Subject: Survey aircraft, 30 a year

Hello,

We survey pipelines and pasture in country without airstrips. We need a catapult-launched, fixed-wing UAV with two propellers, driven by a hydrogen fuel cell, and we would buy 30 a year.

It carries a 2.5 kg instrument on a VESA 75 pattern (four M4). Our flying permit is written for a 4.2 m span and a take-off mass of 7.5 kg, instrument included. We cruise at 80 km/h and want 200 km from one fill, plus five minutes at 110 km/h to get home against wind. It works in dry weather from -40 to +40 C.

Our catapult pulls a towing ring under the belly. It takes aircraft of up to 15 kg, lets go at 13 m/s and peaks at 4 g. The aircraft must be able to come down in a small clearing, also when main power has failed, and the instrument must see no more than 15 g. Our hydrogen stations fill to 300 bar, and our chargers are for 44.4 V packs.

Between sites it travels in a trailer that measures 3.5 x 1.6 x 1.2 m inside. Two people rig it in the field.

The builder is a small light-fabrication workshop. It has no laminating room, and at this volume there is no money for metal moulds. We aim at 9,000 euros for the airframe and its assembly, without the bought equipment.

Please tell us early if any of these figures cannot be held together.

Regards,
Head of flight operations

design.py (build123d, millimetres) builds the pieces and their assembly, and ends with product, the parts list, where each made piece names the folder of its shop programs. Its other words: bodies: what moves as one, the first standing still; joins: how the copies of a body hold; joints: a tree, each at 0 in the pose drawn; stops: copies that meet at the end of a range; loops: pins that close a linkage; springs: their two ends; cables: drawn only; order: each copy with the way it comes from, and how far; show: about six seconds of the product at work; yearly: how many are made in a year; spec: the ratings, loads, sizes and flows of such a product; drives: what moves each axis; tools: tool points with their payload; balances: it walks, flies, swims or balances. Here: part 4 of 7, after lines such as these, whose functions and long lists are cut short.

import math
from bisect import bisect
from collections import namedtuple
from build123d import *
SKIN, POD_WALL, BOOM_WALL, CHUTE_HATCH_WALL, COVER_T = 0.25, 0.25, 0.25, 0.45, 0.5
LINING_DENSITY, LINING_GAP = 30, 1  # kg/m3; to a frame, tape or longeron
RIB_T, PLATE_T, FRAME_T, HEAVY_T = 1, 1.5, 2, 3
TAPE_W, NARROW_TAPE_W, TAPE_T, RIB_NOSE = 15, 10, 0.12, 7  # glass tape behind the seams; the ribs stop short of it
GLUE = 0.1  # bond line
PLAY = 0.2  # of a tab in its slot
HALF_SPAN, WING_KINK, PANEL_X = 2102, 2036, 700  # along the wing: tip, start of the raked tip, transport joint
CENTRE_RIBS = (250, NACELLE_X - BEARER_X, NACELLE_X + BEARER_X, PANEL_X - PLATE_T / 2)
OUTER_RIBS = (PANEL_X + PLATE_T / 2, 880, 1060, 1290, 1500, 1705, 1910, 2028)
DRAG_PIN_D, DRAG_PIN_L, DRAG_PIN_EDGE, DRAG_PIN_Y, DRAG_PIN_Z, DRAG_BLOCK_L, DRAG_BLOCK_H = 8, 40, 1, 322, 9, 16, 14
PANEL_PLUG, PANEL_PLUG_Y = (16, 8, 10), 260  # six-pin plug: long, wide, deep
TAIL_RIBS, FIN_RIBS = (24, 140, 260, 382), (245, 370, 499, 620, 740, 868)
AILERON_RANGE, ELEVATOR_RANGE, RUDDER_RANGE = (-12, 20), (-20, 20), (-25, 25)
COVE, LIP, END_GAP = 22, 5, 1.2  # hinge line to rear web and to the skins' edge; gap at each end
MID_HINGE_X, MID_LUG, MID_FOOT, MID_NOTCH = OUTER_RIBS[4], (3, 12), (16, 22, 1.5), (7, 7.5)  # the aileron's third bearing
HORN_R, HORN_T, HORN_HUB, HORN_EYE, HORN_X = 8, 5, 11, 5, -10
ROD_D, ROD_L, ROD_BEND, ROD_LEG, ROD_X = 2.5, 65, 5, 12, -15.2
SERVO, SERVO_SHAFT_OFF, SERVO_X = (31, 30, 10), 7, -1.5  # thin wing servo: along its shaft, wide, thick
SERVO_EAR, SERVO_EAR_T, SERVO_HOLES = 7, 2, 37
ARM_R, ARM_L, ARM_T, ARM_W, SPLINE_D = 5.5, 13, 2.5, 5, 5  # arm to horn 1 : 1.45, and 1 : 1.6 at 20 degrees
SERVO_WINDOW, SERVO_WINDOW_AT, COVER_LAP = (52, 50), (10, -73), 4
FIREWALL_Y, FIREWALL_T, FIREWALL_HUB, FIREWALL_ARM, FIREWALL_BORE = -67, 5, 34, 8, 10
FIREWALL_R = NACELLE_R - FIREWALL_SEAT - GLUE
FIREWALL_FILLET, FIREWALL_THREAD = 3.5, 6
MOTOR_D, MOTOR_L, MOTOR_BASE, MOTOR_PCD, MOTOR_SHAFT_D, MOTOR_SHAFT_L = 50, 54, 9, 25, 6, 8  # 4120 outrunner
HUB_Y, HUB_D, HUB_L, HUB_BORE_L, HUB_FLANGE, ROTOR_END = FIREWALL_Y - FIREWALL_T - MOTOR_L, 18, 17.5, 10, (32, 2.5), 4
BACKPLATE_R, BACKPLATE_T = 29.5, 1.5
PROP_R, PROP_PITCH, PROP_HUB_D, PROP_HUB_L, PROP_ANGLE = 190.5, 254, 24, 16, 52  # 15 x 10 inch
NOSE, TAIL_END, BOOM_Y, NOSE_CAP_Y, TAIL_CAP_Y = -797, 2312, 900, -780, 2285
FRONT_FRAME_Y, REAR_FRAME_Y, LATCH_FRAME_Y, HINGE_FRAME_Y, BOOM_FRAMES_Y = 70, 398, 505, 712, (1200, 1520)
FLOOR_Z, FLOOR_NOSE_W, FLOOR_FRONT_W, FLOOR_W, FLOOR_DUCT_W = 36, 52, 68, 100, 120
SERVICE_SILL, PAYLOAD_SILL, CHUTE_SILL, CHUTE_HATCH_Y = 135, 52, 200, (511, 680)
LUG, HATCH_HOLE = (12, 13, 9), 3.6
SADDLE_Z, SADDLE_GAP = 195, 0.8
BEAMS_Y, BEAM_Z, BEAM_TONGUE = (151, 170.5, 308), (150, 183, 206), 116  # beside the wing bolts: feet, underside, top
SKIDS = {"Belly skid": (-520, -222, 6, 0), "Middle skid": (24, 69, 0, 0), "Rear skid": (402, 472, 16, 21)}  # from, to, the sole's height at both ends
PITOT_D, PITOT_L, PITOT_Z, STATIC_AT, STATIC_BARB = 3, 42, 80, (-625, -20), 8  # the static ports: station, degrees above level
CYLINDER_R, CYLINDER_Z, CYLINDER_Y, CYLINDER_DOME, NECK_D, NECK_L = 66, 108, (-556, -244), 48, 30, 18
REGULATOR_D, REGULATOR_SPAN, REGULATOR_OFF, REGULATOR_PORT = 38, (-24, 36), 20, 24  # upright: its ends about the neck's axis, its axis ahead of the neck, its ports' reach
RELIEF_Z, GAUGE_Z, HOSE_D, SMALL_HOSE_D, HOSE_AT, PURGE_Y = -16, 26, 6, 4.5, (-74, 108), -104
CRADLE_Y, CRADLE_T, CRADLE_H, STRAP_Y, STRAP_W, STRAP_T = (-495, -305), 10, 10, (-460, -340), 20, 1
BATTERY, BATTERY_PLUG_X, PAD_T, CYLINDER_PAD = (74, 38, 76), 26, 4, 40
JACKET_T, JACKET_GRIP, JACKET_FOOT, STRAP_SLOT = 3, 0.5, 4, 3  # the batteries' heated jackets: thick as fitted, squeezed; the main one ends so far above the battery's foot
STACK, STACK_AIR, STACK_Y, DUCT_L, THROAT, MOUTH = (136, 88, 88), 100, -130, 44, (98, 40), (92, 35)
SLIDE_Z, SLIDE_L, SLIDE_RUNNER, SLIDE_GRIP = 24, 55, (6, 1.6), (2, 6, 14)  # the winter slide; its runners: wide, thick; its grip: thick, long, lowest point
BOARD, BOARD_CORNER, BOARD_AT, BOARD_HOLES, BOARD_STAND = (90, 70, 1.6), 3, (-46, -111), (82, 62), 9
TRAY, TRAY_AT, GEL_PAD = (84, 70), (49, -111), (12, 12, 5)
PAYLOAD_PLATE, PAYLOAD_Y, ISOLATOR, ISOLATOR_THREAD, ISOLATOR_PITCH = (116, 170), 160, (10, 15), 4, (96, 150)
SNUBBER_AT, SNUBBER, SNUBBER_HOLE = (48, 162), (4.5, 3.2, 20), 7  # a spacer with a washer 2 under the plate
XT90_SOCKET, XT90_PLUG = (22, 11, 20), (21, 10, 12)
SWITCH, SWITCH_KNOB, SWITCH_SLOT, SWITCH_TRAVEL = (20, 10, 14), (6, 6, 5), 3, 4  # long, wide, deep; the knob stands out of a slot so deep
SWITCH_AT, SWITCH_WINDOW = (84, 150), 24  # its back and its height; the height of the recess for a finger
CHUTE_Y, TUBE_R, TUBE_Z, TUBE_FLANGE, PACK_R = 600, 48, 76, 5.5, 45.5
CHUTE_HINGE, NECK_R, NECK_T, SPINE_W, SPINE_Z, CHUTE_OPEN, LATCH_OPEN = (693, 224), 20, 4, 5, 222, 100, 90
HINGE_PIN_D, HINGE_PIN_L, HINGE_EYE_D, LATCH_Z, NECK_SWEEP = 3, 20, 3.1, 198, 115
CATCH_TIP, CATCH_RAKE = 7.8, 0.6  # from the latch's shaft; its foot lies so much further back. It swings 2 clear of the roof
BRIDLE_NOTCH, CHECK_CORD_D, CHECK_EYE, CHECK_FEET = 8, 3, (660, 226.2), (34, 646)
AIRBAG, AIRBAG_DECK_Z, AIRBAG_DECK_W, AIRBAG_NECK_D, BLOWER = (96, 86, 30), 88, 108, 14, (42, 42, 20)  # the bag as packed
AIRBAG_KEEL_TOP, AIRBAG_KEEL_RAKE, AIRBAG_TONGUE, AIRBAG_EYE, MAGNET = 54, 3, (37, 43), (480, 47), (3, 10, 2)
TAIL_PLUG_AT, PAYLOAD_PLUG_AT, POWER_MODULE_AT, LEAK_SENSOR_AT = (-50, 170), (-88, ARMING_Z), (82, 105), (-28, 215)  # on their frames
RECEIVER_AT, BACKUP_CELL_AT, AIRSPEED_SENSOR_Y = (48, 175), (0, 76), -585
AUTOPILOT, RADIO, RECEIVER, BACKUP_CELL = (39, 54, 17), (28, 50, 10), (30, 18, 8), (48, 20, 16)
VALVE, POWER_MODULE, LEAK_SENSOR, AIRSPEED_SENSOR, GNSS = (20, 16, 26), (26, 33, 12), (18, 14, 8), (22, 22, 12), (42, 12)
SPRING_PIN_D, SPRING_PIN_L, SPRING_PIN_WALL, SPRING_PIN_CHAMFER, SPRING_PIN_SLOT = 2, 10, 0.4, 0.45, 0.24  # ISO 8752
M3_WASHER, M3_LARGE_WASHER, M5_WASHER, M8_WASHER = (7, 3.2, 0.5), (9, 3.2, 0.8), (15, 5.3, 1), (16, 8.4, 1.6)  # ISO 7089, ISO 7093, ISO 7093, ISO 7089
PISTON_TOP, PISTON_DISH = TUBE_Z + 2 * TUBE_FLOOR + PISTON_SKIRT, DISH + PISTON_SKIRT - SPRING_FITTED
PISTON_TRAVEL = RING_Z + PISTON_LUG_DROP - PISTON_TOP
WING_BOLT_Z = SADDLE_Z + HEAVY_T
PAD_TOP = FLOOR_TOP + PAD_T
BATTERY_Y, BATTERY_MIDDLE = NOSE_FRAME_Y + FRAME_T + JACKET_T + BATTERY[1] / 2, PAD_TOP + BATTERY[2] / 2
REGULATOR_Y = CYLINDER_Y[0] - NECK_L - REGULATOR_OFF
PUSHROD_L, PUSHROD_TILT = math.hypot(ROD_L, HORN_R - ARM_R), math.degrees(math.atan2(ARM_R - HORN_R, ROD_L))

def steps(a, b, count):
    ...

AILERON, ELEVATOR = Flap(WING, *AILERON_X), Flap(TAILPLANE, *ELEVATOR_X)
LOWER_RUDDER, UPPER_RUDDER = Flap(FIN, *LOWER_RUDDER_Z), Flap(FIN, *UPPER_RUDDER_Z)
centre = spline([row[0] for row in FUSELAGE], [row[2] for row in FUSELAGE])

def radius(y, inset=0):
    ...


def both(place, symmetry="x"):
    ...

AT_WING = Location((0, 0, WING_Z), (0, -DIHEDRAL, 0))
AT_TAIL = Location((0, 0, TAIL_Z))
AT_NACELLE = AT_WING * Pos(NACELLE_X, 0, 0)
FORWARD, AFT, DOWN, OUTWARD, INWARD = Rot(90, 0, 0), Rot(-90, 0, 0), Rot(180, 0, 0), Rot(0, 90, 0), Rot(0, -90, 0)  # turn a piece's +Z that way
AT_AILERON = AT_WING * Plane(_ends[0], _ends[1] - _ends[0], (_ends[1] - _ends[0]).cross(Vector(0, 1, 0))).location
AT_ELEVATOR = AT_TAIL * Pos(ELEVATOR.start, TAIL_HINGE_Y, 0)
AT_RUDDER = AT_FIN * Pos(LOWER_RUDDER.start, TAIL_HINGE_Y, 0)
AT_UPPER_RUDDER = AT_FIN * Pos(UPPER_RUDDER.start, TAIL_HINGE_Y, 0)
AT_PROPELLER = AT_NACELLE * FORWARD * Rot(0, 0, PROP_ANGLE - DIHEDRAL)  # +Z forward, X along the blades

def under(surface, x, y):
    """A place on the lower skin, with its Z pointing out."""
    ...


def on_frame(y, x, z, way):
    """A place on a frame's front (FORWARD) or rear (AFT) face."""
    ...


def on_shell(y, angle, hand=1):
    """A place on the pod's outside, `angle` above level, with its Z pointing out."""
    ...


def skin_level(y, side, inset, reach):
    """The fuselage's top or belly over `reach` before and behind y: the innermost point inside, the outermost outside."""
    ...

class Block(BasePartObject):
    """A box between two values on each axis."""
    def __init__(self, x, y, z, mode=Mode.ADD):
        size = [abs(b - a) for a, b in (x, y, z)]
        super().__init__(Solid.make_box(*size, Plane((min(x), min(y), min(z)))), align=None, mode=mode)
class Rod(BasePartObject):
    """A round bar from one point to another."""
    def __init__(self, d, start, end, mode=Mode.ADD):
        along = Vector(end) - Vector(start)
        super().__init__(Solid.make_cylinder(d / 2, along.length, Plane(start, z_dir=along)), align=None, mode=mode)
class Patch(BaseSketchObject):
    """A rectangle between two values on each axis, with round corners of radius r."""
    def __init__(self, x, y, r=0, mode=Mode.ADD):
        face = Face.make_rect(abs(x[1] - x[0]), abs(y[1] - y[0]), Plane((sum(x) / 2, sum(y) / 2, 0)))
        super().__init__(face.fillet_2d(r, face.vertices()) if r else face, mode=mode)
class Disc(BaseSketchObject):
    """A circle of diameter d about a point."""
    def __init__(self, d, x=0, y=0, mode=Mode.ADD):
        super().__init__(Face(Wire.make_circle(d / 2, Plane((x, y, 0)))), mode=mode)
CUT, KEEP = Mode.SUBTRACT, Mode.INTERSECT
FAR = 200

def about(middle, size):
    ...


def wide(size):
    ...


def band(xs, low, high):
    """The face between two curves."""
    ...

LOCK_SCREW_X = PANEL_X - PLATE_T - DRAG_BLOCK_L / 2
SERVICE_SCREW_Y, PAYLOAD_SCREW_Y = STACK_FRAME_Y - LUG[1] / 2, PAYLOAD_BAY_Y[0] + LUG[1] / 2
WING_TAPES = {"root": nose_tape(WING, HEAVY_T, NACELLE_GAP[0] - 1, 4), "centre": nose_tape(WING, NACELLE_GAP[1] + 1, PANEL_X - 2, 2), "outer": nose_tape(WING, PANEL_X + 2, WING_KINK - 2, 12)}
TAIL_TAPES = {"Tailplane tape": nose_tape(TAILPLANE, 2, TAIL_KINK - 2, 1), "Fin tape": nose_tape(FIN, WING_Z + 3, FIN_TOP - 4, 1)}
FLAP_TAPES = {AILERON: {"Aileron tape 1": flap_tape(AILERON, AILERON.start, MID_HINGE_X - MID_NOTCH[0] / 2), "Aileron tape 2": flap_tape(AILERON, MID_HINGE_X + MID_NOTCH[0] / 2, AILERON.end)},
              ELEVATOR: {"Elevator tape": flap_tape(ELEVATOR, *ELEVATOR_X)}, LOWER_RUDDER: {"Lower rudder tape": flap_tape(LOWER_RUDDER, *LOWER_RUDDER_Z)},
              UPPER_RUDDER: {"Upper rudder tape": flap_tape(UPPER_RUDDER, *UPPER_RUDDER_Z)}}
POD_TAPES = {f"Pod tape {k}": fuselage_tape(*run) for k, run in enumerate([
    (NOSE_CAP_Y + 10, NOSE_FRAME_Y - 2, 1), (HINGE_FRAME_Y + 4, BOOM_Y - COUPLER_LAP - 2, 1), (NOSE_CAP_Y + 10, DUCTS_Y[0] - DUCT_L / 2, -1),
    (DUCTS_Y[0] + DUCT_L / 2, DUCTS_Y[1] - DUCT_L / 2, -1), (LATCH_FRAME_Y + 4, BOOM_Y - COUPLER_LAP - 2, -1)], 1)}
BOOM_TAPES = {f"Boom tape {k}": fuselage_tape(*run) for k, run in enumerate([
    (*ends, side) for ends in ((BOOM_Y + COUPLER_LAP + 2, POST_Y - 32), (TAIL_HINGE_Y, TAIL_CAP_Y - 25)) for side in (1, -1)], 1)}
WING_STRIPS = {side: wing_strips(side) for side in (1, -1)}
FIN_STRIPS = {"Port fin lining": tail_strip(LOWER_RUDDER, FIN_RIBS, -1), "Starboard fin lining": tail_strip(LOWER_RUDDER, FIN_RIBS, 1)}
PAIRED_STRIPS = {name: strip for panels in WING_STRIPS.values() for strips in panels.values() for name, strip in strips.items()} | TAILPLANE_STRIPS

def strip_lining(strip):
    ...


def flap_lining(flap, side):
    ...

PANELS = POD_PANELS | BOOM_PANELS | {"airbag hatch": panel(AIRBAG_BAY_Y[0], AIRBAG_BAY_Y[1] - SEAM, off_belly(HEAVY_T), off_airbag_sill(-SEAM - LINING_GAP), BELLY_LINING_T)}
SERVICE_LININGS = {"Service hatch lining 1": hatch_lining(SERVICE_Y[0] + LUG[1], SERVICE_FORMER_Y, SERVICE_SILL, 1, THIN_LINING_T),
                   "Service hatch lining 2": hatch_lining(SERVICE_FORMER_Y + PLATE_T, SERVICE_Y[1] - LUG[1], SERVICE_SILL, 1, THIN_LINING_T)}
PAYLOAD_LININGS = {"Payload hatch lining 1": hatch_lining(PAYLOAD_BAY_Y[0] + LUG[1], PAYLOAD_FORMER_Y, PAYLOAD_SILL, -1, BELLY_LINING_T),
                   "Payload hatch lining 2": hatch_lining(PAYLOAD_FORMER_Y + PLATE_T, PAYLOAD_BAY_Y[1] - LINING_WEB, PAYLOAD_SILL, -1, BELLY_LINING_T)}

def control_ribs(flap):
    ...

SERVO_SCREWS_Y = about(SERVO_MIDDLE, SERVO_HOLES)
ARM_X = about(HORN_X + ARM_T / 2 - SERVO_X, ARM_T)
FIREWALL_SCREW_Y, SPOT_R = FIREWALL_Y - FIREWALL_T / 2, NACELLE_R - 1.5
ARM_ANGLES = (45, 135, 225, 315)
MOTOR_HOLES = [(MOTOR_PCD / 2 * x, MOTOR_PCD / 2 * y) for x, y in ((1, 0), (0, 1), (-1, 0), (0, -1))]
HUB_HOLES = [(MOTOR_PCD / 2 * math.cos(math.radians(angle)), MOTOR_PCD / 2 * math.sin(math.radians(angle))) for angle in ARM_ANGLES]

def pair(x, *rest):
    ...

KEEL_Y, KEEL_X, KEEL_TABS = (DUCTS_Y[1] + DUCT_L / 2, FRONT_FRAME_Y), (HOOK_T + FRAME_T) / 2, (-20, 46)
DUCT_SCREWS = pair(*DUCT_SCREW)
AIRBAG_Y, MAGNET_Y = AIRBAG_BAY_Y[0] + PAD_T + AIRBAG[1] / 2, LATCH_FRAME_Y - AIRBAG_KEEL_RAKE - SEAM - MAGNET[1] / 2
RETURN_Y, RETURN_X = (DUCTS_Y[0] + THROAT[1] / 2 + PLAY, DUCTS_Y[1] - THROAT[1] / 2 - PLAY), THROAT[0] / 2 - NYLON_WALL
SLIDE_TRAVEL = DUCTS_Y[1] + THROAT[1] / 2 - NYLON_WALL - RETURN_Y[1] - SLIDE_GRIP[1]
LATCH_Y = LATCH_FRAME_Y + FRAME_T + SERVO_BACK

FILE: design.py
def make_hatch_spine():
    """Under the parachute hatch: the catch at its front, the gooseneck at its rear. Its origin is on the hinge."""
    y0, z0 = CHUTE_HINGE
    catch, tip, foot, ledge = LATCH_Y + ARM_L + 2 - y0, LATCH_Y + CATCH_TIP - y0, CHUTE_SILL - z0, LATCH_Z - ARM_X[1] - GLUE - z0

    def top(y):
        return centre(y + y0) + math.sqrt(radius(y + y0, CHUTE_HATCH_WALL + GLUE / 2) ** 2 - (SPINE_W / 2) ** 2) - z0
    with BuildPart() as spine:
        with BuildSketch(Plane.YZ):
            Disc(2 * NECK_R + NECK_T)
            Disc(2 * NECK_R - NECK_T, mode=CUT)
            Polygon((0, 0), *((-FAR * math.cos(math.radians(a)), -FAR * math.sin(math.radians(a))) for a in (0, NECK_SWEEP / 2, NECK_SWEEP)), align=None, mode=KEEP)
            with Locations(Rot(0, 0, NECK_SWEEP)):
                Patch((-FAR, 0), wide(NECK_T))
            Disc(2 * NECK_R + NECK_T, mode=KEEP)
            Disc(7)
            add(band(steps(catch, NECK_T / 2 - NECK_R, 4), lambda y: SPINE_Z - z0, top))
            Patch((catch, catch + 5), (foot, SPINE_Z - z0))
            Polygon((tip + CATCH_RAKE, foot), (catch, foot), (catch, ledge), (tip, ledge), align=None)
            Disc(HINGE_EYE_D, mode=CUT)
            Disc(HINGE_EYE_D, CHECK_EYE[0] - y0, CHECK_EYE[1] - z0, mode=CUT)  # for the shock cord
        extrude(amount=SPINE_W / 2, both=True)
    return spine.part


def make_hinge_base():
    """Two lugs for the hatch's pin, and the bar that the gooseneck opens against."""
    back, foot, width = HINGE_FRAME_Y - CHUTE_HINGE[0], CHUTE_SILL - CHUTE_HINGE[1], HINGE_PIN_L - 2
    with BuildPart() as base:
        with BuildSketch(Plane.YZ):
            Polygon((-10, -3), (back - 8, foot), (back, foot), (back, 4.5), (-10, 4.5), align=None)
        extrude(amount=width / 2, both=True)
        Block(wide(SPINE_W + 0.6), (-FAR, back - 2), wide(FAR), mode=CUT)
        with Locations(Rot(NECK_SWEEP - CHUTE_OPEN, 0, 0)):
            Block(wide(width), (-8.5, -4.5), (NECK_T / 2, NECK_T / 2 + 2.5))
        Rod(HINGE_PIN_D + GLUE, (-width, 0, 0), (width, 0, 0), mode=CUT)
    return base.part


# ================================================================ bought equipment, by its outside
def make_case(size, edge=1.5):
    """A cased module, standing on z = 0."""
    with BuildPart() as case:
        Block(wide(size[0]), wide(size[1]), (0, size[2]))
        fillet(case.edges().filter_by(Axis.Z), edge)
    return case.part


def make_autopilot():
    with BuildPart() as autopilot:
        Block(wide(AUTOPILOT[0]), wide(AUTOPILOT[1]), (0, AUTOPILOT[2]))
        fillet(autopilot.edges().filter_by(Axis.Z), 3)
        with GridLocations(18, 10, 2, 4):  # keyed sockets
            Block(wide(12), wide(8.6), (AUTOPILOT[2] - 3, AUTOPILOT[2]), mode=CUT)
    return autopilot.part


def make_gnss():
    with BuildPart() as puck:
        Rod(GNSS[0], (0, 0, 0), (0, 0, GNSS[1]))
        fillet(puck.edges().sort_by(Axis.Z)[-1], 5)
    return puck.part


IN_BATTERY = Pos(BATTERY_PLUG_X, XT90_SOCKET[2] - BATTERY[1] / 2, BATTERY[2] + XT90_SOCKET[1] / 2 - 0.2)


def make_battery():
    """Two six-cell packs side by side, on end, in series, with their socket on top."""
    with BuildPart() as battery:
        Block(wide(BATTERY[0]), wide(BATTERY[1]), (0, BATTERY[2]))
        fillet(battery.edges().filter_by(Axis.Z), 3)
        Block(wide(1.5), wide(BATTERY[1]), (BATTERY[2] - 1.5, BATTERY[2]), mode=CUT)
        add(IN_BATTERY * FORWARD * make_connector(XT90_SOCKET, BATTERY_PINS, False))
    return battery.part


def make_jacket(width, depth, length, corner=0):
    """A sleeve of foam round a heating foil, along Z."""
    with BuildPart() as jacket:
        with BuildSketch():
            Patch(wide(width + 2 * JACKET_T), wide(depth + 2 * JACKET_T), corner + JACKET_T)
            Patch(wide(width - 2 * JACKET_GRIP), wide(depth - 2 * JACKET_GRIP), corner, mode=CUT)
        extrude(amount=length)
    return jacket.part


def make_master_switch():
    with BuildPart() as switch:
        add(make_case(SWITCH, 0.5))
        Block(wide(SWITCH_KNOB[0] + SWITCH_TRAVEL), wide(SWITCH_KNOB[1] + PLAY), (SWITCH[2] - SWITCH_SLOT, SWITCH[2]), mode=CUT)
    return switch.part


def make_switch_knob():
    with BuildPart() as knob:
        Block(wide(SWITCH_KNOB[0]), wide(SWITCH_KNOB[1]), (-SWITCH_SLOT, SWITCH_KNOB[2]))
        chamfer(knob.edges().group_by(Axis.Z)[-1], 0.8)
    return knob.part


def make_airbag():
    """As packed, hanging from z = 0 by its neck. Blown up, it lies along the belly, from the cylinder to the parachute's bay."""
    with BuildPart() as bag:
        Block(wide(AIRBAG[0]), wide(AIRBAG[1]), (-AIRBAG[2], 0))
        fillet(bag.edges().group_by(Axis.Z)[0] + bag.edges().filter_by(Axis.Z), 10)
        Rod(AIRBAG_NECK_D, (0, 0, 0), (0, 0, PLATE_T))
    return bag.part


def make_blower():
    """Draws from the pod's inside through the eye on top, and blows down into the bag's neck."""
    with BuildPart() as blower:
        add(make_case(BLOWER, 12))
        Rod(AIRBAG_NECK_D, (0, 0, BLOWER[2] - 4), (0, 0, BLOWER[2]), mode=CUT)
    return blower.part


def make_magnet():
    with BuildPart() as magnet:
        Block(wide(MAGNET[0]), wide(MAGNET[1]), (0, MAGNET[2]))
    return magnet.part


def make_fuel_cell():
    """Open-cathode stack; its fan draws the air aft through the plates."""
    width, length, high = STACK
    with BuildPart() as stack:
        Block(wide(width), wide(length), (0, high))
        fillet(stack.edges().filter_by(Axis.Y), 2)
        with GridLocations(6, 0, 14, 1):
            Block(wide(3), (-length / 2, -length / 2 + 6), (8, high - 8), mode=CUT)
        Rod(high - 12, (0, length / 2 - 14, high / 2), (0, length / 2, high / 2), mode=CUT)
        Rod(28, (0, length / 2 - 14, high / 2), (0, length / 2 - 1, high / 2))
        for turn in (0, 90):
            with Locations(Pos(0, length / 2 - 2, high / 2) * Rot(0, turn + 45, 0)):
                Block(wide(high - 10), wide(2), wide(3))
    return stack.part


def make_hydrogen_cylinder():
    """Neck thread M18 x 1.5."""
    front, rear = CYLINDER_Y
    with BuildPart() as cylinder:
        with BuildSketch():
            Patch((0, CYLINDER_R), (front + CYLINDER_DOME, rear - CYLINDER_DOME))
            with Locations((0, front + CYLINDER_DOME), (0, rear - CYLINDER_DOME)):
                Ellipse(CYLINDER_R, CYLINDER_DOME)
            Patch((0, NECK_D / 2), (front - NECK_L, front + 10))
            Patch((0, FAR), (NOSE, 0), mode=KEEP)
            Patch((0, 9), (front - NECK_L, front), mode=CUT)
        revolve(axis=Axis.Y)
    return cylinder.part


VALVE_THREAD = (8, 6)  # M8 x 1


def make_regulator():
    """An angle pattern: it stands upright ahead of the neck, along its own Y."""
    (low, high), z, (d, deep) = REGULATOR_SPAN, REGULATOR_OFF, VALVE_THREAD
    with BuildPart() as regulator:
        Rod(REGULATOR_D, (0, low, z), (0, high, z))
        chamfer(regulator.edges().filter_by(GeomType.CIRCLE), 2)
        Rod(22, (0, high, z), (0, high + 8, z))  # hand valve
        Rod(24, (0, 0, 0), (0, 0, z))
        Rod(18, (0, 0, -15), (0, 0, 0))
        Rod(14, (0, 0, z), (-REGULATOR_PORT, 0, z))  # outlet
        Rod(10, (0, RELIEF_Z, z), (REGULATOR_PORT, RELIEF_Z, z))  # relief device
        Rod(12, (0, GAUGE_Z, z), (REGULATOR_PORT, GAUGE_Z, z))  # pressure sensor
        Rod(11, (0, GAUGE_Z, z), (-REGULATOR_PORT, GAUGE_Z, z))  # filling port
        Rod(d, (-REGULATOR_PORT, 0, z), (deep + 2 - REGULATOR_PORT, 0, z), mode=CUT)
    return regulator.part


def make_valve():
    """Screwed straight into the regulator's outlet, so that no hose is live when it is shut."""
    with BuildPart() as valve:
        add(make_case(VALVE))
        Rod(VALVE_THREAD[0], (0, 0, -VALVE_THREAD[1]), (0, 0, 0))
    return valve.part


def make_static_port():
    """Its face is flush with the shell, and its flange is bonded inside."""
    flange = -POD_WALL - PLAY
    with BuildPart() as port:
        Rod(PITOT_D, (0, 0, -STATIC_BARB), (0, 0, 0))
        Rod(8, (0, 0, flange - 1), (0, 0, flange))
        Rod(1, (0, 0, -STATIC_BARB), (0, 0, 0), mode=CUT)
    return port.part


def make_strap(width, load, round_over=0, pad=PAD_T):
    """Hook-and-loop tape round the floor or a frame, and what stands on it: a box, or the cylinder."""
    def girth(extra):
        with BuildSketch() as loop:
            if round_over:
                gap, r = CYLINDER_Z - FLOOR_Z, round_over + extra
                lean = math.acos(round_over / math.hypot(width / 2, gap)) + math.atan2(width / 2, gap)
                out = Vector(math.sin(lean), -math.cos(lean))
                low = (width / 2 + extra * math.tan(lean / 2), -extra)
                Polygon((-low[0], low[1]), low, (r * out.X, gap + r * out.Y), (-r * out.X, gap + r * out.Y), align=None)
                Disc(2 * r, 0, gap)
            else:
                side = [(width / 2, -extra), (load[0] / 2, FRAME_T + pad - extra), (load[0] / 2, FRAME_T + pad + load[2] + extra)]
                Polygon(*((way * (x + extra), z) for way in (1, -1) for x, z in side[::way]), align=None)
        return loop.sketch
    with BuildPart() as strap:
        with BuildSketch(Plane.XZ):
            add(girth(STRAP_T))
            add(girth(0), mode=CUT)
        extrude(amount=STRAP_W / 2, both=True)
    return strap.part


def make_isolator():
    d, h = ISOLATOR
    with BuildPart() as isolator:
        Rod(d, (0, 0, 0), (0, 0, h))
        for z0, z1 in ((0, ISOLATOR_THREAD), (h - ISOLATOR_THREAD, h)):
            Rod(3, (0, 0, z0), (0, 0, z1), mode=CUT)
    return isolator.part


def make_connector(size, pins, male, flange=0):
    """Half of a keyed plug pair: it mates at z = 0 and stands toward +Z; pins are (x, y, d)."""
    length, width, depth = size
    with BuildPart() as half:
        Block(wide(length), wide(width), (0, depth))
        if flange:
            Block(wide(length + 5), wide(width), (flange, flange + 1.5))
        for x, y, d in pins:
            Rod(d, (x, y, -6), (x, y, 0)) if male else Rod(d, (x, y, 0), (x, y, 6.5), mode=CUT)
    return half.part


PANEL_PINS = [(x, y, 1.5) for x in (-5, 0, 5) for y in (-2, 2)]
ROOT_PINS = [(-10, 0, 4), (10, 0, 4), *((x, y, 1.5) for x in (-2.5, 2.5) for y in (-2.5, 2.5))]
XT90_PINS = [(-5.5, 0, 4.5), (5.5, 0, 4.5)]
BATTERY_PINS = [*XT90_PINS, (0, -2.5, 1.2), (0, 2.5, 1.2)]


# ================================================================ standard parts
def make_screw(d, length, head_d, head_h, key, domed=False):
    with BuildPart() as screw:
        Rod(head_d, (0, 0, 0), (0, 0, head_h))
        if domed:
            fillet(screw.edges().sort_by(Axis.Z)[-1], 0.8 * head_h)
        Rod(d, (0, 0, -length), (0, 0, 0))
        with BuildSketch(Plane.XY.offset(head_h)):
            RegularPolygon(key / 2, 6, major_radius=False)
        extrude(amount=-0.6 * head_h, mode=CUT)
    return screw.part


def make_lock_nut(d, flats, metal, high):
    with BuildPart() as nut:
        with BuildSketch():
            RegularPolygon(flats / 2, 6, major_radius=False)
        extrude(amount=metal)
        Rod(0.92 * flats, (0, 0, metal), (0, 0, high))
        Rod(d, (0, 0, 0), (0, 0, high), mode=CUT)
    return nut.part


def make_insert(d, length):
    with BuildPart() as insert:
        Rod(d + 1, (0, 0, -length), (0, 0, 0))
        Rod(d, (0, 0, -length), (0, 0, 0), mode=CUT)
    return insert.part


def make_spring_pin():
    with BuildPart() as pin:
        with Locations((0, 0, -SPRING_PIN_L / 2)):
            Cylinder(SPRING_PIN_D / 2, SPRING_PIN_L)
            chamfer(pin.edges().filter_by(GeomType.CIRCLE), SPRING_PIN_CHAMFER, 0.5 * SPRING_PIN_WALL)
            Cylinder(SPRING_PIN_D / 2 - SPRING_PIN_WALL, SPRING_PIN_L, mode=CUT)
        with Locations((0, -SPRING_PIN_D / 2, -SPRING_PIN_L / 2)):
            Box(SPRING_PIN_SLOT, SPRING_PIN_D, SPRING_PIN_L, mode=CUT)
    return pin.part


def make_dowel(d, length):
    with BuildPart() as dowel:
        Rod(d, (0, 0, 0), (0, 0, length))
        chamfer(dowel.edges().filter_by(GeomType.CIRCLE), 0.1 * d)
    return dowel.part


# ================================================================ where the pieces sit; copy 1 is to port (+X), copy 2 to starboard
def each(piece, places):
    return [place * piece for place in places]


def on_wing(x=0, y=0, z=0, turn=Rot(), symmetry="x"):
    return both(AT_WING * Pos(x, y, z) * turn, symmetry)


def on_tail(x=0, y=0, symmetry="x"):
    return both(AT_TAIL * Pos(x, y, 0), symmetry)


def on_shaft(y, turn=Rot(), symmetry="x"):
    return both(AT_PROPELLER * Pos(0, 0, -y) * turn, symmetry)


def at_hinges(offset=Pos(), symmetry="x"):
    """The five places of a linkage piece: both ailerons, both elevators, the rudder."""
    return [*both(AT_AILERON * offset, symmetry), *both(AT_ELEVATOR * offset, symmetry), AT_RUDDER * offset]


AT_SERVO = Pos(SERVO_X, -ROD_L, 0)
AT_LATCH = Plane((0, LATCH_Y, LATCH_Z), (0, 0, -1), (0, -1, 0)).location


def at_servos(offset=Pos(), symmetry="x"):
    return [*at_hinges(AT_SERVO * offset, symmetry), AT_LATCH * offset]


def far_bush(flap):
    return Pos(flap.end - flap.start, 0, 0) * INWARD


def in_flap(flap, index):
    return Pos(control_ribs(flap)[index] - flap.start, 0, 0)


def cover_place(flap):
    return under(flap.surface, flap.start + SERVO_WINDOW_AT[0], flap.surface.hinge + SERVO_WINDOW_AT[1])


def facing(point, way):
    """A plug's place: its long side along Y, standing toward `way`."""
    return Plane(point, (0, 1, 0), way).location


AT_FIREWALL = AT_NACELLE * Pos(0, FIREWALL_Y, 0) * FORWARD
PROP_Y = HUB_Y - HUB_L - BACKPLATE_T
NUT_Y = PROP_Y - PROP_HUB_L - M8_WASHER[2]
PANEL_PLUG_AT = (PANEL_X, PANEL_PLUG_Y, DRAG_PIN_Z)
BUSHES = [*(place for start, flap in ((AT_AILERON, AILERON), (AT_ELEVATOR, ELEVATOR)) for end in (OUTWARD, far_bush(flap)) for place in both(start * end)),
          AT_RUDDER * OUTWARD, AT_UPPER_RUDDER * OUTWARD, AT_UPPER_RUDDER * far_bush(UPPER_RUDDER)]
AT_MID_HINGE = AT_AILERON * Pos(MID_HINGE_X - AILERON.start, 0, 0)
BUSHES += both(AT_MID_HINGE * Pos(MID_LUG[0] / 2, 0, 0) * OUTWARD)
AT_COLLAR = Pos(END_GAP + RIB_T, 0, 0) * OUTWARD
COLLARS = [*at_hinges(AT_COLLAR), AT_UPPER_RUDDER * AT_COLLAR]
KEEPERS = [place for x, y, z in ((HORN_X + HORN_T, 0, -HORN_R), (HORN_X + ARM_T, -ROD_L, -ARM_R)) for place in at_hinges(Pos(x + GLUE, y, z) * OUTWARD)]
SERVO_SCREWS = [place for y in SERVO_SCREWS_Y for place in at_servos(Pos(SERVO[0] / 2, y, -SERVO_EAR_T / 2) * DOWN)]
MOTOR_SCREWS = [place * Pos(x, y, 0) * DOWN for place in both(AT_FIREWALL) for x, y in MOTOR_HOLES]
FIREWALL_SCREWS = [place * Pos(0, FIREWALL_SCREW_Y, 0) * Rot(0, angle, 0) * Pos(0, 0, SPOT_R) for place in both(AT_NACELLE) for angle in ARM_ANGLES]
HUB_SCREWS = [place * Pos(x, y, 0) for place in on_shaft(HUB_Y - HUB_FLANGE[1]) for x, y in HUB_HOLES]
DRAG_BLOCKS = [place for x in (LOCK_SCREW_X, 2 * PANEL_X - LOCK_SCREW_X) for place in on_wing(x, DRAG_PIN_Y, DRAG_PIN_Z)]
ANCHORS = [*(Pos(x, y, FLOOR_Z) for x, y in DUCT_SCREWS), *(Pos(x, y, WING_BOLT_Z) * DOWN for x, y in pair(*SNUBBER_AT))]
SNUBBERS = [Pos(x, y, SADDLE_Z) * DOWN for x, y in pair(*SNUBBER_AT)]
STATIC_PORTS = [on_shell(*STATIC_AT, hand) for hand in (1, -1)]
AT_VALVE = Pos(-REGULATOR_PORT, REGULATOR_Y, CYLINDER_Z) * INWARD
HATCH_LUGS = [Pos(0, y, skin_level(y, side, POD_WALL + PLAY, LUG[1] / 2)) * turn for y, side, turn in ((SERVICE_SCREW_Y, 1, Rot()), (PAYLOAD_SCREW_Y, -1, DOWN))]
MAGNETS = [Pos(0, MAGNET_Y, AIRBAG_KEEL_TOP + k * MAGNET[2]) for k in (0, 1)]
AT_MAGNET_LUG = Pos(0, LATCH_FRAME_Y - LUG[1] / 2, AIRBAG_KEEL_TOP + 2 * MAGNET[2] + LUG[2])
HATCH_SCREWS = [Pos(0, y, skin_level(y, side, 0, 3)) * turn for y, side, turn in ((SERVICE_SCREW_Y, 1, Rot()), (PAYLOAD_SCREW_Y, -1, DOWN))]
HOOK_SIDE = KEEL_X + FRAME_T / 2
PLATE_Z = SADDLE_Z - ISOLATOR[1] - HEAVY_T
BOARD_Z = SERVICE_SILL + BOARD_STAND
TRAY_Z = SERVICE_SILL + GEL_PAD[2]
AUTOPILOT_AT, RADIO_AT = (TRAY_AT[0] - 19, TRAY_AT[1], TRAY_Z + PLATE_T), (TRAY_AT[0] + 22, TRAY_AT[1], TRAY_Z + PLATE_T)
AT_HATCH_HINGE, AT_TAIL_PLUG = Pos(0, *CHUTE_HINGE), Pos(TAIL_PLUG_AT[0], LATCH_FRAME_Y + PLATE_T, TAIL_PLUG_AT[1])
AT_BATTERY_PLUG = Pos(0, BATTERY_Y, PAD_TOP) * IN_BATTERY
AT_PAYLOAD_PLUG = Pos(PAYLOAD_PLUG_AT[0], FRONT_FRAME_Y + PLATE_T, PAYLOAD_PLUG_AT[1])
AT_SWITCH = Plane((SWITCH_AT[0], FRONT_FRAME_Y - SWITCH[1] / 2, SWITCH_AT[1]), (0, 0, 1), (1, 0, 0)).location  # up is on
AT_BACKUP_CELL = on_frame(REAR_FRAME_Y, *BACKUP_CELL_AT, FORWARD) * Pos(0, 0, JACKET_T)
JACKETED = (BATTERY[0] + 2 * JACKET_T, BATTERY[2], BATTERY[1] + 2 * JACKET_T)
PITOT_END = NOSE + PITOT_L


def corners(middle, size):
    return [(x, y) for y in about(middle[1], size[1]) for x in about(middle[0], size[0])]


# ================================================================ the product
def copies(name, *numbers):
    return [f"{name}-{n}" for n in numbers or (1,)]


def numbered(name, count):
    return [f"{name} {k + 1}" for k in range(count)]


def made(material, finish, *names):
    return {name: {"folder": name.lower().replace(" ", "_"), "material": material, "finish": finish} for name in names}


def bought(what, material, finish, grams, **more):
    return {"bought": what, "material": material, "finish": finish, "grams": grams, **more}


def carbon(what, grams):
    return bought(what, "carbon fibre", "black plastic", grams)


def run_of(strip):
    return round(strip.stretches[0][-1] - strip.stretches[0][0])


def glass_tapes(tapes, width=TAPE_W):
    return {name: bought(f"glass tape {width} mm, {run_of(tape)} long, wetted with epoxy", "glass fibre", "white plastic", round(run_of(tape) * width * TAPE_T * 0.0017, 1), flexible=True)
            for name, tape in tapes.items()}


def foam_sheet(lining):
    widths = [lining.section(station, lining.wall / 2)[0].length for station in lining.stretches[0]]
    grams = sum(widths) / len(widths) * run_of(lining) * lining.wall * LINING_DENSITY * 1e-6
    return bought(f"blue XPS foam sheet {lining.wall} mm, {LINING_DENSITY} kg/m3, cut from {max(widths):.0f} x {run_of(lining)}", "foam", "#9bb3d8 plastic", round(grams, 1))


def tapped(d, pitch, start, end, male=False):
    return {"male": male, "d": d, "pitch": pitch, "from": list(start), "to": list(end)}


SIDES = {1: "port", 2: "starboard"}
PAINT, BIRCH, SINTERED = "#9bb3d8 paint", "birch", "white plastic"
WING_RIB, TAIL_RIB, FIN_RIB = numbered("Wing rib", len(CENTRE_RIBS + OUTER_RIBS)), numbered("Tailplane rib", len(TAIL_RIBS)), numbered("Fin rib", len(FIN_RIBS))
CENTRE_RIB, OUTER_RIB = WING_RIB[:len(CENTRE_RIBS)], WING_RIB[len(CENTRE_RIBS):]
FLAP_NAMES = {AILERON: "Aileron", ELEVATOR: "Elevator", LOWER_RUDDER: "Lower rudder", UPPER_RUDDER: "Upper rudder"}
FLAP_RIB = {flap: numbered(f"{name} rib", len(control_ribs(flap))) for flap, name in FLAP_NAMES.items()}
FLAP_SKIN = {flap: [f"{name} skin A", f"{name} skin B"] for flap, name in FLAP_NAMES.items()}
FLAP_LINING = {flap: [f"{name} lining A", f"{name} lining B"] for flap, name in FLAP_NAMES.items()}
RIBLET = {flap: numbered(f"{name} riblet", 2) for flap, name in FLAP_NAMES.items()}
FRAMES = ["Nose frame", "Cradle frame", "Bay frame", "Stack frame", "Front wing frame", "Rear wing frame", "Latch frame", "Hinge frame"]
SADDLE_BEAMS = numbered("Saddle beam", len(BEAMS_Y))
MOTOR = "brushless outrunner motor 4120, 250 rpm/V, 44.4 V 2 kW, 6 mm shaft in two shielded ball bearings"
SERVO_UNIT = "thin wing servo 10 mm, 7.4 V, metal gears 300:1, magnetic encoder, 0.8 N m"
SWITCH_UNIT = "sealed slide switch, two poles, 30 V 1 A, with detent"
PANEL_PAIR, ROOT_PAIR, XT90_PAIR = "keyed 6-pin connector 5 A", "keyed connector, 2 power pins 60 A and 4 signal pins", "XT90-S anti-spark connector 90 A"

PIECES = {
    **made("ABS", PAINT, *(f"{hand} {panel} skin {side}" for panel in ("centre", "outer", "tailplane") for hand in ("Port", "Starboard") for side in ("upper", "lower")),
           *(f"{hand} {shell}" for shell in ("fin skin", "pod shell", "boom shell") for hand in ("Port", "Starboard")), *sum(FLAP_SKIN.values(), []),
           "Service hatch", "Payload hatch", "Airbag hatch", "Parachute hatch", "Servo cover", "Controller cover"),
    **made("plywood", BIRCH, "Root rib", *WING_RIB, *TAIL_RIB, *FIN_RIB, *sum(FLAP_RIB.values(), []), *sum(RIBLET.values(), []),
           "Centre main web", "Centre rear web", "Outer main web", "Outer rear web", "Tailplane web", "Fin web", "Controller tray",
           *FRAMES, *numbered("Boom frame", 2), "Floor", "Keel", "Service sill", "Service hatch frame", "Service hatch former", "Payload rail", "Payload hatch frame",
           "Payload hatch former", "Wing saddle", *SADDLE_BEAMS, "Payload plate", "Avionics tray", "Parachute deck", "Airbag deck", "Airbag keel"),
    **made("plywood", PAINT, "Wing tip rib", "Tailplane tip rib", "Fin tip rib"),
    **made("PA12", PAINT, "Nacelle", "Spinner", "Nose cap", "Tail cap"),
    **made("PA12", SINTERED, "Wing block", "Drag block", "Servo frame", "Latch mount", "Drive collar", "Hinge lug", "Boom coupler", "Fin socket", "Tail block", "Hatch lug", "Anchor lug", "Board carrier",
           "Inlet duct", "Outlet duct", "Return duct", "Winter slide", "Bridle fairlead", "Ejector tube", "Ejector piston", "Ejector ring", "Hinge base"),
    **made("aluminium 6061-T6", "aluminium", "Firewall", "Launch hook", "Propeller hub", "Drag pin", "Horn", "Spinner backplate", "Hatch spine",
           "Aileron torque tube", "Elevator torque tube", "Rudder torque tube"),
    **made("stainless spring steel 301", "stainless steel", "Pushrod"), **made("spring steel", "zinc steel", "Ejector spring"),
    **made("foam", "dark grey plastic", "Cylinder cradle", "Cylinder pad", "Battery pad", "Stack pad", "Slide pad", "Crush block"), **made("foam", "#9bb3d8 plastic", *SKIDS),
    **made("FR4", "green plastic", "Power board"),
    "Centre cap upper": carbon("pultruded carbon strip 10 x 1, 1400 long", 21), "Centre cap lower": carbon("pultruded carbon strip 10 x 1, 1400 long", 21),
    "Outer cap upper": carbon("pultruded carbon strip 10 x 0.5, 1335 long", 10), "Outer cap lower": carbon("pultruded carbon strip 10 x 0.5, 1335 long", 10),
    "Wing joiner": carbon("roll-wrapped carbon tube 35 x 34 x 984, plies at 0 and 45 degrees", 80.3), "Joiner sleeve": carbon("roll-wrapped carbon tube 36 x 35 x 700, plies at 0 and 45 degrees", 58),
    "Boom tube": carbon("roll-wrapped carbon tube 40 x 39 x 1129, plies at 0 and 45 degrees", 105), "Upper longeron": carbon("pultruded carbon tube 6 x 5 x 1275", 17),
    "Port lower longeron": carbon("pultruded carbon tube 8 x 7 x 1768", 31.8), "Starboard lower longeron": carbon("pultruded carbon tube 8 x 7 x 1768", 31.8),
    "Sill longeron": carbon("pultruded carbon tube 5 x 4 x 962", 10.4),
    **{f"{hand} {name}": foam_sheet(strip_lining(strip)) for hand in ("Port", "Starboard") for name, strip in PAIRED_STRIPS.items()},
    **{name: foam_sheet(strip_lining(strip)) for name, strip in FIN_STRIPS.items()},
    **{name: foam_sheet(flap_lining(flap, side)) for flap, names in FLAP_LINING.items() for name, side in zip(names, (1, -1))},
    **{f"{hand} {name} lining": foam_sheet(lining) for hand in ("Port", "Starboard") for name, lining in PANELS.items()},
    **{name: foam_sheet(lining) for name, lining in (SERVICE_LININGS | PAYLOAD_LININGS).items()},

    **glass_tapes({f"{hand} {name} tape": tape for hand in ("Port", "Starboard") for name, tape in WING_TAPES.items()} | TAIL_TAPES | POD_TAPES | BOOM_TAPES),
    **glass_tapes({name: tape for tapes in FLAP_TAPES.values() for name, tape in tapes.items()}, NARROW_TAPE_W),
    "Joiner packing": carbon("pultruded carbon strip 10 x 0.5, 176 long", 1.3), "Fin post": carbon("carbon tube 12 x 10 x 443", 24),
    "Tailplane rod": carbon("carbon tube 10 x 8 x 530", 23), "Incidence pin": carbon("carbon rod 3 x 60", 0.7),
    "Motor stator": bought(MOTOR, "steel", "black paint", 170, threads=[tapped(3, 0.5, (x, y, 0), (x, y, 6)) for x, y in MOTOR_HOLES]),
    "Motor rotor": bought(MOTOR, "steel", "black paint", 120, threads=[tapped(3, 0.5, (x, y, MOTOR_L), (x, y, MOTOR_L - ROTOR_END)) for x, y in HUB_HOLES]),
    "Port propeller": bought("carbon propeller 15 x 10 inch, counter-clockwise from behind, bore 8, drilled for two 2 mm pins", "carbon fibre", "black plastic", 32),
    "Starboard propeller": bought("carbon propeller 15 x 10 inch, clockwise from behind, bore 8, drilled for two 2 mm pins", "carbon fibre", "black plastic", 32),
    "Speed controller": bought("brushless speed controller 12S 60 A, sensorless, with brake and input current limit", "aluminium", "black plastic", 55),
    "Servo case": bought(SERVO_UNIT, "aluminium", "black paint", 22), "Servo arm": bought(SERVO_UNIT, "steel", "black plastic", 3),
    "Hinge bush": bought("flanged plain bush 6 x 8 x 4, flange 12, plastic", "filled pa6 with solid lubricant", "dark grey plastic", 0.22),
    "Horn pin": bought("slotted spring pin ISO 8752 2 x 10, heavy duty, 2.82 kN", "spring steel", "blackened steel", 0.15),
    "Rod keeper": bought("toothed push-on retaining ring for a 2.5 mm shaft", "spring steel", "blackened steel", 0.05, flexible=True),
    "Panel socket": bought(PANEL_PAIR + ", female", "PA6", "green plastic", 1.5), "Panel plug": bought(PANEL_PAIR + ", male", "PA6", "green plastic", 1.5),
    "Root socket": bought(ROOT_PAIR + ", female", "PA6", "yellow plastic", 8), "Root plug": bought(ROOT_PAIR + ", male", "PA6", "yellow plastic", 8),
    "Arming socket": bought(XT90_PAIR + ", female", "PA6", "yellow plastic", 8), "Arming plug": bought(XT90_PAIR + ", male, bridged", "PA6", PAINT, 7),
    "Battery plug": bought("XT90 connector 90 A with 2 signal pins that break first, male", "PA6", "yellow plastic", 7),
    "Master switch": bought(SWITCH_UNIT, "PA6", "black plastic", 4), "Switch knob": bought(SWITCH_UNIT, "PA6", "black plastic", 0.3),
    "Fuel cell stack": bought("open-cathode PEM fuel cell 400 W 28 V with fan and purge valve", "PPS-GF40", "dark grey plastic", 640),
    "Stack controller": bought("stack controller with fan-cooled step-up converter 400 W, 50 V out, reverse blocking, charge limit and enable input", "ABS", "dark grey plastic", 130),
    "Hydrogen cylinder": bought("carbon-wrapped hydrogen cylinder 3 l, 300 bar, neck M18 x 1.5", "carbon fibre", "black plastic", 1300,
                                threads=[tapped(18, 1.5, (0, CYLINDER_Y[0] - NECK_L, 0), (0, CYLINDER_Y[0], 0))]),
    "Pressure regulator": bought("hydrogen regulator 300 to 0.5 bar, angle pattern, with hand valve, piped relief device, filling port and pressure sensor", "aluminium", "aluminium", 220,
                                 threads=[tapped(18, 1.5, (0, 0, 0), (0, 0, -15), male=True),
                                          tapped(VALVE_THREAD[0], 1, *((x - REGULATOR_PORT, 0, REGULATOR_OFF) for x in (0, VALVE_THREAD[1] + 2)))]),
    "Hydrogen valve": bought("solenoid valve 5 V 1 W, normally closed, for hydrogen, with push-in outlet", "stainless steel 316", "black plastic", 25,
                             threads=[tapped(VALVE_THREAD[0], 1, (0, 0, 0), (0, 0, -VALVE_THREAD[1]), male=True)]),
    "Battery": bought("lithium-polymer battery 12S 44.4 V 1.3 Ah 75 C with protection, thermistor and XT90 socket with 2 bridged signal pins", "lithium polymer", "dark grey plastic", 425),
    "Backup cell": bought("uninterruptible supply, outputs 5 V 3 A and 7.4 V 2 A, with lithium-polymer battery 2S 0.3 Ah, charger, switch input, protection and thermistor",
                          "lithium polymer", "dark grey plastic", 26),
    "Battery jacket": bought("insulated heating sleeve 48 V 12 W, with thermostat 15 C and thermal fuse 70 C", "foam", "black plastic", 14),
    "Backup jacket": bought("insulated heating sleeve 48 V 3 W, with thermostat 15 C and thermal fuse 70 C", "foam", "black plastic", 5),
    "Heater fuse": bought("blade fuse 58 V 1 A in its holder, with a terminal for the return", "PA6", "black plastic", 3),
    "Power module": bought("current and voltage sensor 60 V 120 A", "FR4", "black plastic", 16),
    "Main fuse": bought("in-line fuse 58 V 80 A, slow", "PA6", "black plastic", 8), "Branch fuse": bought("blade fuse 58 V 15 A in its holder", "PA6", "black plastic", 3),
    "Autopilot": bought("autopilot 5 V with two inertial units, barometer and 14 outputs", "ABS", "dark grey plastic", 39),
    "Telemetry radio": bought("telemetry radio 900 MHz 1 W, 5 V", "aluminium", "aluminium", 15),
    "Control receiver": bought("radio control receiver 2.4 GHz, 5 V", "ABS", "black plastic", 5),
    "Satellite receiver": bought("GNSS receiver with patch aerial and compass, 5 V", "ABS", "black plastic", 22),
    "Airspeed sensor": bought("differential pressure sensor 1500 Pa, 5 V", "ABS", "black plastic", 4),
    "Pitot tube": bought("pitot tube 3 mm", "aluminium", "aluminium", 0.5), "Static port": bought("flush static port with 3 mm barb", "aluminium", "aluminium", 0.3),
    "Snubber spacer": bought("round spacer 4.5 x 3.2 x 20", "aluminium", "aluminium", 0.4),
    "Leak sensor": bought("hydrogen leak sensor, 5 V", "ABS", "black plastic", 3),
    "Gel pad": bought("self-adhesive damping pad 12 x 12 x 5", "foam", "black rubber", 0.4),
    "Payload isolator": bought("bonded silicone isolator 10 x 15, M3 inside at both ends", "silicone", "black rubber", 3,
                               threads=[tapped(3, 0.5, (0, 0, z0), (0, 0, z1)) for z0, z1 in ((0, ISOLATOR_THREAD), (ISOLATOR[1], ISOLATOR[1] - ISOLATOR_THREAD))]),
    "Wing washer": bought("large or penny washer ISO7093 M5, 15 x 1, zinc steel", "mild steel", "zinc steel", 1.21),
    **{name: bought("hook-and-loop strap 20 mm", "fabric", "black plastic", grams, flexible=True) for name, grams in (("Cylinder strap", 6), ("Battery strap", 4), ("Stack strap", 5))},
    "Parachute": bought("annular parachute 3.2 m2, packed in its bag, with pilot chute 0.15 m2, 3 mm aramid bridle, soft shackle and slider", "fabric", "orange plastic", 312),
    "Airbag": bought("landing airbag 350 x 850, 82 l, coated ripstop, with chafe patch and a vent of 200 cm2 that opens at 4 kPa, packed in its pouch", "fabric", "orange plastic", 65),
    "Airbag blower": bought("radial blower 7.4 V 13 W, 180 l/min, 3 kPa, with driver and non-return flap", "ABS", "black plastic", 32),
    "Hatch magnet": bought("neodymium block magnet 10 x 3 x 2, pull 7 N", "steel", "zinc steel", 0.45),
    **{name: {"bought": size} for name, size in {
        "Motor screw, thread lock": "ISO7380 M3x10", "Firewall screw, thread lock": "ISO7380 M2.5x6", "Hub screw, thread lock": "ISO7380 M3x6", "Propeller washer": "ISO7089 M8",
        "Propeller nut": "ISO7040 M8", "Spinner screw, thread lock": "ISO4762 M3x10", "Servo screw": "TAPPING 2.2x6.5",
        "Panel lock screw, nylon patch": "ISO4762 M3x12", "Wing bolt, nylon patch": "ISO4762 M5x12", "Wing insert": "INSERT M5x8", "Wing dowel": "ISO2338 6x24",
        "Hook bolt": "ISO4762 M3x16", "Hook washer": "ISO7089 M3", "Hook nut": "ISO10511 M3", "Hatch screw, nylon patch": "ISO7380 M3x6", "Hatch insert": "INSERT M3x4",
        "Anchor insert": "INSERT M3x4", "Duct screw, nylon patch": "ISO7380 M3x8", "Snubber screw, nylon patch": "ISO4762 M3x30", "Snubber washer": "ISO7093 M3",
        "Isolator screw, thread lock": "ISO7380 M3x6", "Board screw": "TAPPING 2.9x9.5", "Hinge pin": "ISO2338 3x20", "Drive pin": "ISO2338 2x24"}.items()},
}
PIECES["Firewall"]["threads"] = [tapped(2.5, 0.45, *((r * math.cos(math.radians(a)), r * math.sin(math.radians(a)), FIREWALL_T / 2) for r in (FIREWALL_R, FIREWALL_R - FIREWALL_THREAD)))
                                 for a in ARM_ANGLES]


# ---------------------------------------------------------------- bodies, joints and drives
Axle = namedtuple("Axle", "name number flaps copy tube bushes travel")
AXLES = [*(Axle(f"{hand} aileron", n, [AILERON], n, "Aileron torque tube", (n, n + 2), AILERON_RANGE) for n, hand in SIDES.items()),
         *(Axle(f"{hand} elevator", n + 2, [ELEVATOR], n, "Elevator torque tube", (n + 4, n + 6), ELEVATOR_RANGE) for n, hand in SIDES.items()),
         Axle("rudder", 5, [LOWER_RUDDER, UPPER_RUDDER], 1, "Rudder torque tube", (9, 10, 11), RUDDER_RANGE)]


def of(n, *names):
    """Copy n of each of the pieces."""
    return [f"{name}-{n}" for name in names]


def point(place, *offset):
    return [round(v, 3) for v in (place * Pos(*offset)).position]


def heading(place, *way):
    return [round(v, 5) for v in (place * Pos(*way)).position - place.position]


def collar_of(axle, flap):
    return f"Drive collar-{axle.number + axle.flaps.index(flap)}"


def hinge(name, on, moves, place, **more):
    return {"name": name, "type": "hinge", "on": on, "moves": moves, "at": point(place), "axis": heading(place, 1, 0, 0), **more}


def servo_angle(surface):
    """The turn of a servo's arm that sets its surface to an angle."""
    eye = (HORN_R * math.sin(math.radians(surface)) + ROD_L, -HORN_R * math.cos(math.radians(surface)))
    reach = math.hypot(*eye)
    return round(math.degrees(math.atan2(eye[0], -eye[1]) - math.acos((ARM_R ** 2 + reach ** 2 - PUSHROD_L ** 2) / (2 * ARM_R * reach))), 1)


BODIES, JOINTS, LOOPS, DRIVES = {"airframe": []}, [], [], []
for n, hand in SIDES.items():
    name = f"{hand} propeller"
    BODIES[name] = [*of(n, "Motor rotor", "Propeller hub", "Spinner backplate", "Propeller washer", "Propeller nut", "Spinner", "Spinner screw, thread lock"),
                    *copies("Hub screw, thread lock", *range(4 * n - 3, 4 * n + 1)), *copies("Drive pin", n, n + 2), f"{name.capitalize()}-1"]
    JOINTS.append({"name": name, "type": "hinge", "on": "airframe", "moves": name, "at": point(on_shaft(HUB_Y)[n - 1]), "axis": [0, 1 if n == 1 else -1, 0]})
    DRIVES.append({"joint": name, "by": of(n, "Motor stator", "Motor rotor"), "rated": 1.2, "peak": 2.1, "speed": 9000 * 6})
for axle in AXLES:  # servo arm, pushrod and horn form a four-bar linkage
    k, arm, rod = axle.number, f"{axle.name} servo", f"{axle.name} pushrod"
    line, shaft, arm_eye, horn_eye = (at_hinges(Pos(HORN_X, y, z))[k - 1] for y, z in ((0, 0), (-ROD_L, 0), (-ROD_L, -ARM_R), (0, -HORN_R)))
    BODIES[axle.name] = [*of(axle.copy, axle.tube, *(name for flap in axle.flaps for name in [*FLAP_RIB[flap], *FLAP_SKIN[flap], *FLAP_LINING[flap], *FLAP_TAPES[flap]])), *of(k, "Horn", "Horn pin"),
                         *(collar_of(axle, flap) for flap in axle.flaps)]
    BODIES[arm], BODIES[rod] = of(k, "Servo arm"), [f"Pushrod-{k}", *copies("Rod keeper", k, k + 5)]
    JOINTS += [hinge(arm, "airframe", arm, shaft, range=[servo_angle(end) for end in axle.travel]), hinge(rod, arm, rod, arm_eye), hinge(axle.name, "airframe", axle.name, line)]
    LOOPS.append({"between": [rod, axle.name], "at": point(horn_eye), "axis": heading(horn_eye, 1, 0, 0)})
    DRIVES.append({"joint": arm, "by": of(k, "Servo case", "Servo arm"), "rated": 0.35, "peak": 0.8, "speed": 400})
BODIES |= {"parachute latch": ["Servo arm-6"], "parachute hatch": of(1, "Parachute hatch", "Hatch spine"), "ejector": of(1, "Ejector piston", "Parachute")}
JOINTS += [hinge("parachute latch", "airframe", "parachute latch", AT_LATCH, range=[0, LATCH_OPEN]),
           hinge("parachute hatch", "airframe", "parachute hatch", AT_HATCH_HINGE * Rot(0, 0, 180), range=[0, CHUTE_OPEN], after={"parachute latch": LATCH_OPEN}, holds_by="load"),
           {"name": "ejector", "type": "slide", "on": "airframe", "moves": "ejector", "at": [0, CHUTE_Y, PISTON_TOP], "axis": [0, 0, 1], "range": [0, PISTON_TRAVEL],
            "after": {"parachute latch": LATCH_OPEN, "parachute hatch": CHUTE_OPEN}}]
DRIVES.append({"joint": "parachute latch", "by": of(6, "Servo case", "Servo arm"), "rated": 0.35, "peak": 0.8, "speed": 400})
BODIES |= {"master switch": of(1, "Switch knob"), "winter slide": of(1, "Winter slide")}
JOINTS += [{"name": "master switch", "type": "slide", "on": "airframe", "moves": "master switch", "at": point(AT_SWITCH, 0, 0, SWITCH[2]), "axis": [0, 0, -1], "range": [0, SWITCH_TRAVEL],
            "holds_by": of(1, "Master switch", "Switch knob")},
           {"name": "winter slide", "type": "slide", "on": "airframe", "moves": "winter slide", "at": [0, RETURN_Y[1], SLIDE_Z], "axis": [0, 1, 0], "range": [0, SLIDE_TRAVEL],
            "holds_by": of(1, "Slide pad", "Winter slide")}]


# ---------------------------------------------------------------- joins
# "glue" is epoxy in the airframe, and under the skins an elastic polyurethane, cured at 45 C. Trailing edges close on a bead of it in their wedge.
# Covers, controllers, sensors, fuses, jackets, airbag and avionics are on tape or hook-and-loop pads, and come off for service
def bond(one, others, how="glue"):
    return [[one, other, how] for other in others]


def rib_joins(skin, linings, ribs):
    """Foam is bonded to its skin. A rib is bonded to the foam that passes over it, or else to the skin; `linings` and `ribs` give each copy's strip and station."""
    joins = bond(skin, linings)
    for rib, x in ribs.items():
        joins += bond(rib, [lining for lining, strip in linings.items() if strip.span[0] < x < strip.span[1]] or [skin])
    return joins


def wing_joins(n):
    hand = SIDES[n].capitalize()
    centre_skins, outer_skins = ([f"{hand} {panel} skin {side}-1" for side in ("upper", "lower")] for panel in ("centre", "outer"))
    centre_webs, outer_webs = of(1, "Centre main web", "Centre rear web"), of(n, "Outer main web", "Outer rear web")
    joins = [pair for web in centre_webs for pair in bond(web, of(n, *CENTRE_RIB))] + [pair for web in outer_webs for pair in bond(web, of(n, *OUTER_RIB))]
    for side, centre_skin, outer_skin in zip(("upper", "lower"), centre_skins, outer_skins):
        joins += bond(centre_skin, [*of(1, "Root rib", f"Centre cap {side}", "Centre rear web"), f"Nacelle-{n}"])
        joins += bond(outer_skin, of(n, *RIBLET[AILERON], "Wing tip rib", f"Outer cap {side}", "Outer rear web"))
        joins += bond(f"Outer cap {side}-{n}", outer_webs[:1])
    for part, skins, ribs, tapes in (("centre", centre_skins, zip(CENTRE_RIB, CENTRE_RIBS), ("root", "centre")), ("outer", outer_skins, zip(OUTER_RIB, OUTER_RIBS), ("outer",))):
        joins += bond(skins[0], skins[1:]) + [pair for tape in tapes for pair in bond(f"{hand} {tape} tape-1", skins)]
        stations = {f"{rib}-{n}": x for rib, x in ribs}
        for skin, side in zip(skins, (1, -1)):
            joins += rib_joins(skin, {f"{hand} {name}-1": strip for name, strip in WING_STRIPS[side][part].items()}, stations)
    return [*joins, *bond(f"Joiner sleeve-{n}", [centre_webs[0], "Root rib-1", *of(n, *CENTRE_RIB)]), *bond(f"Wing joiner-{n}", of(n, *OUTER_RIB[:-3])),
            *bond(f"Bridle fairlead-{n}", of(1, "Root rib", "Centre main web")),
            *bond(f"Joiner packing-{n}", of(n, "Outer main web", "Wing joiner")), *bond(f"Hinge lug-{n}", [outer_webs[1], f"Hinge bush-{n + 11}"]),
            *bond(f"Wing block-{n}", centre_webs[:1]), *bond(f"Wing block-{n + 2}", centre_webs[1:]), *bond(f"Wing block-{n}", of(n, "Wing dowel")),
            *(pair for k in (n, n + 2) for pair in bond(f"Wing block-{k}", of(k, "Wing insert"), "press")),
            *bond(f"Drag block-{n}", [centre_webs[1], f"{CENTRE_RIB[-1]}-{n}"]), *bond(f"Drag block-{n + 2}", of(n, "Outer rear web", OUTER_RIB[0], "Drag pin")),
            *bond(f"Panel socket-{n}", of(n, CENTRE_RIB[-1])), *bond(f"Panel plug-{n}", of(n, OUTER_RIB[0])), *bond(f"Root plug-{n}", ["Root rib-1"]),
            *bond(f"Controller tray-{n}", of(n, *CENTRE_RIB[1:3], "Speed controller")), *bond(f"Nacelle-{n}", of(n, *CENTRE_RIB[1:3])),
            *bond(f"Propeller hub-{n}", copies("Drive pin", n, n + 2)), *bond(f"Controller cover-{n}", centre_skins[1:]), *bond(f"Servo cover-{n}", outer_skins[1:])]
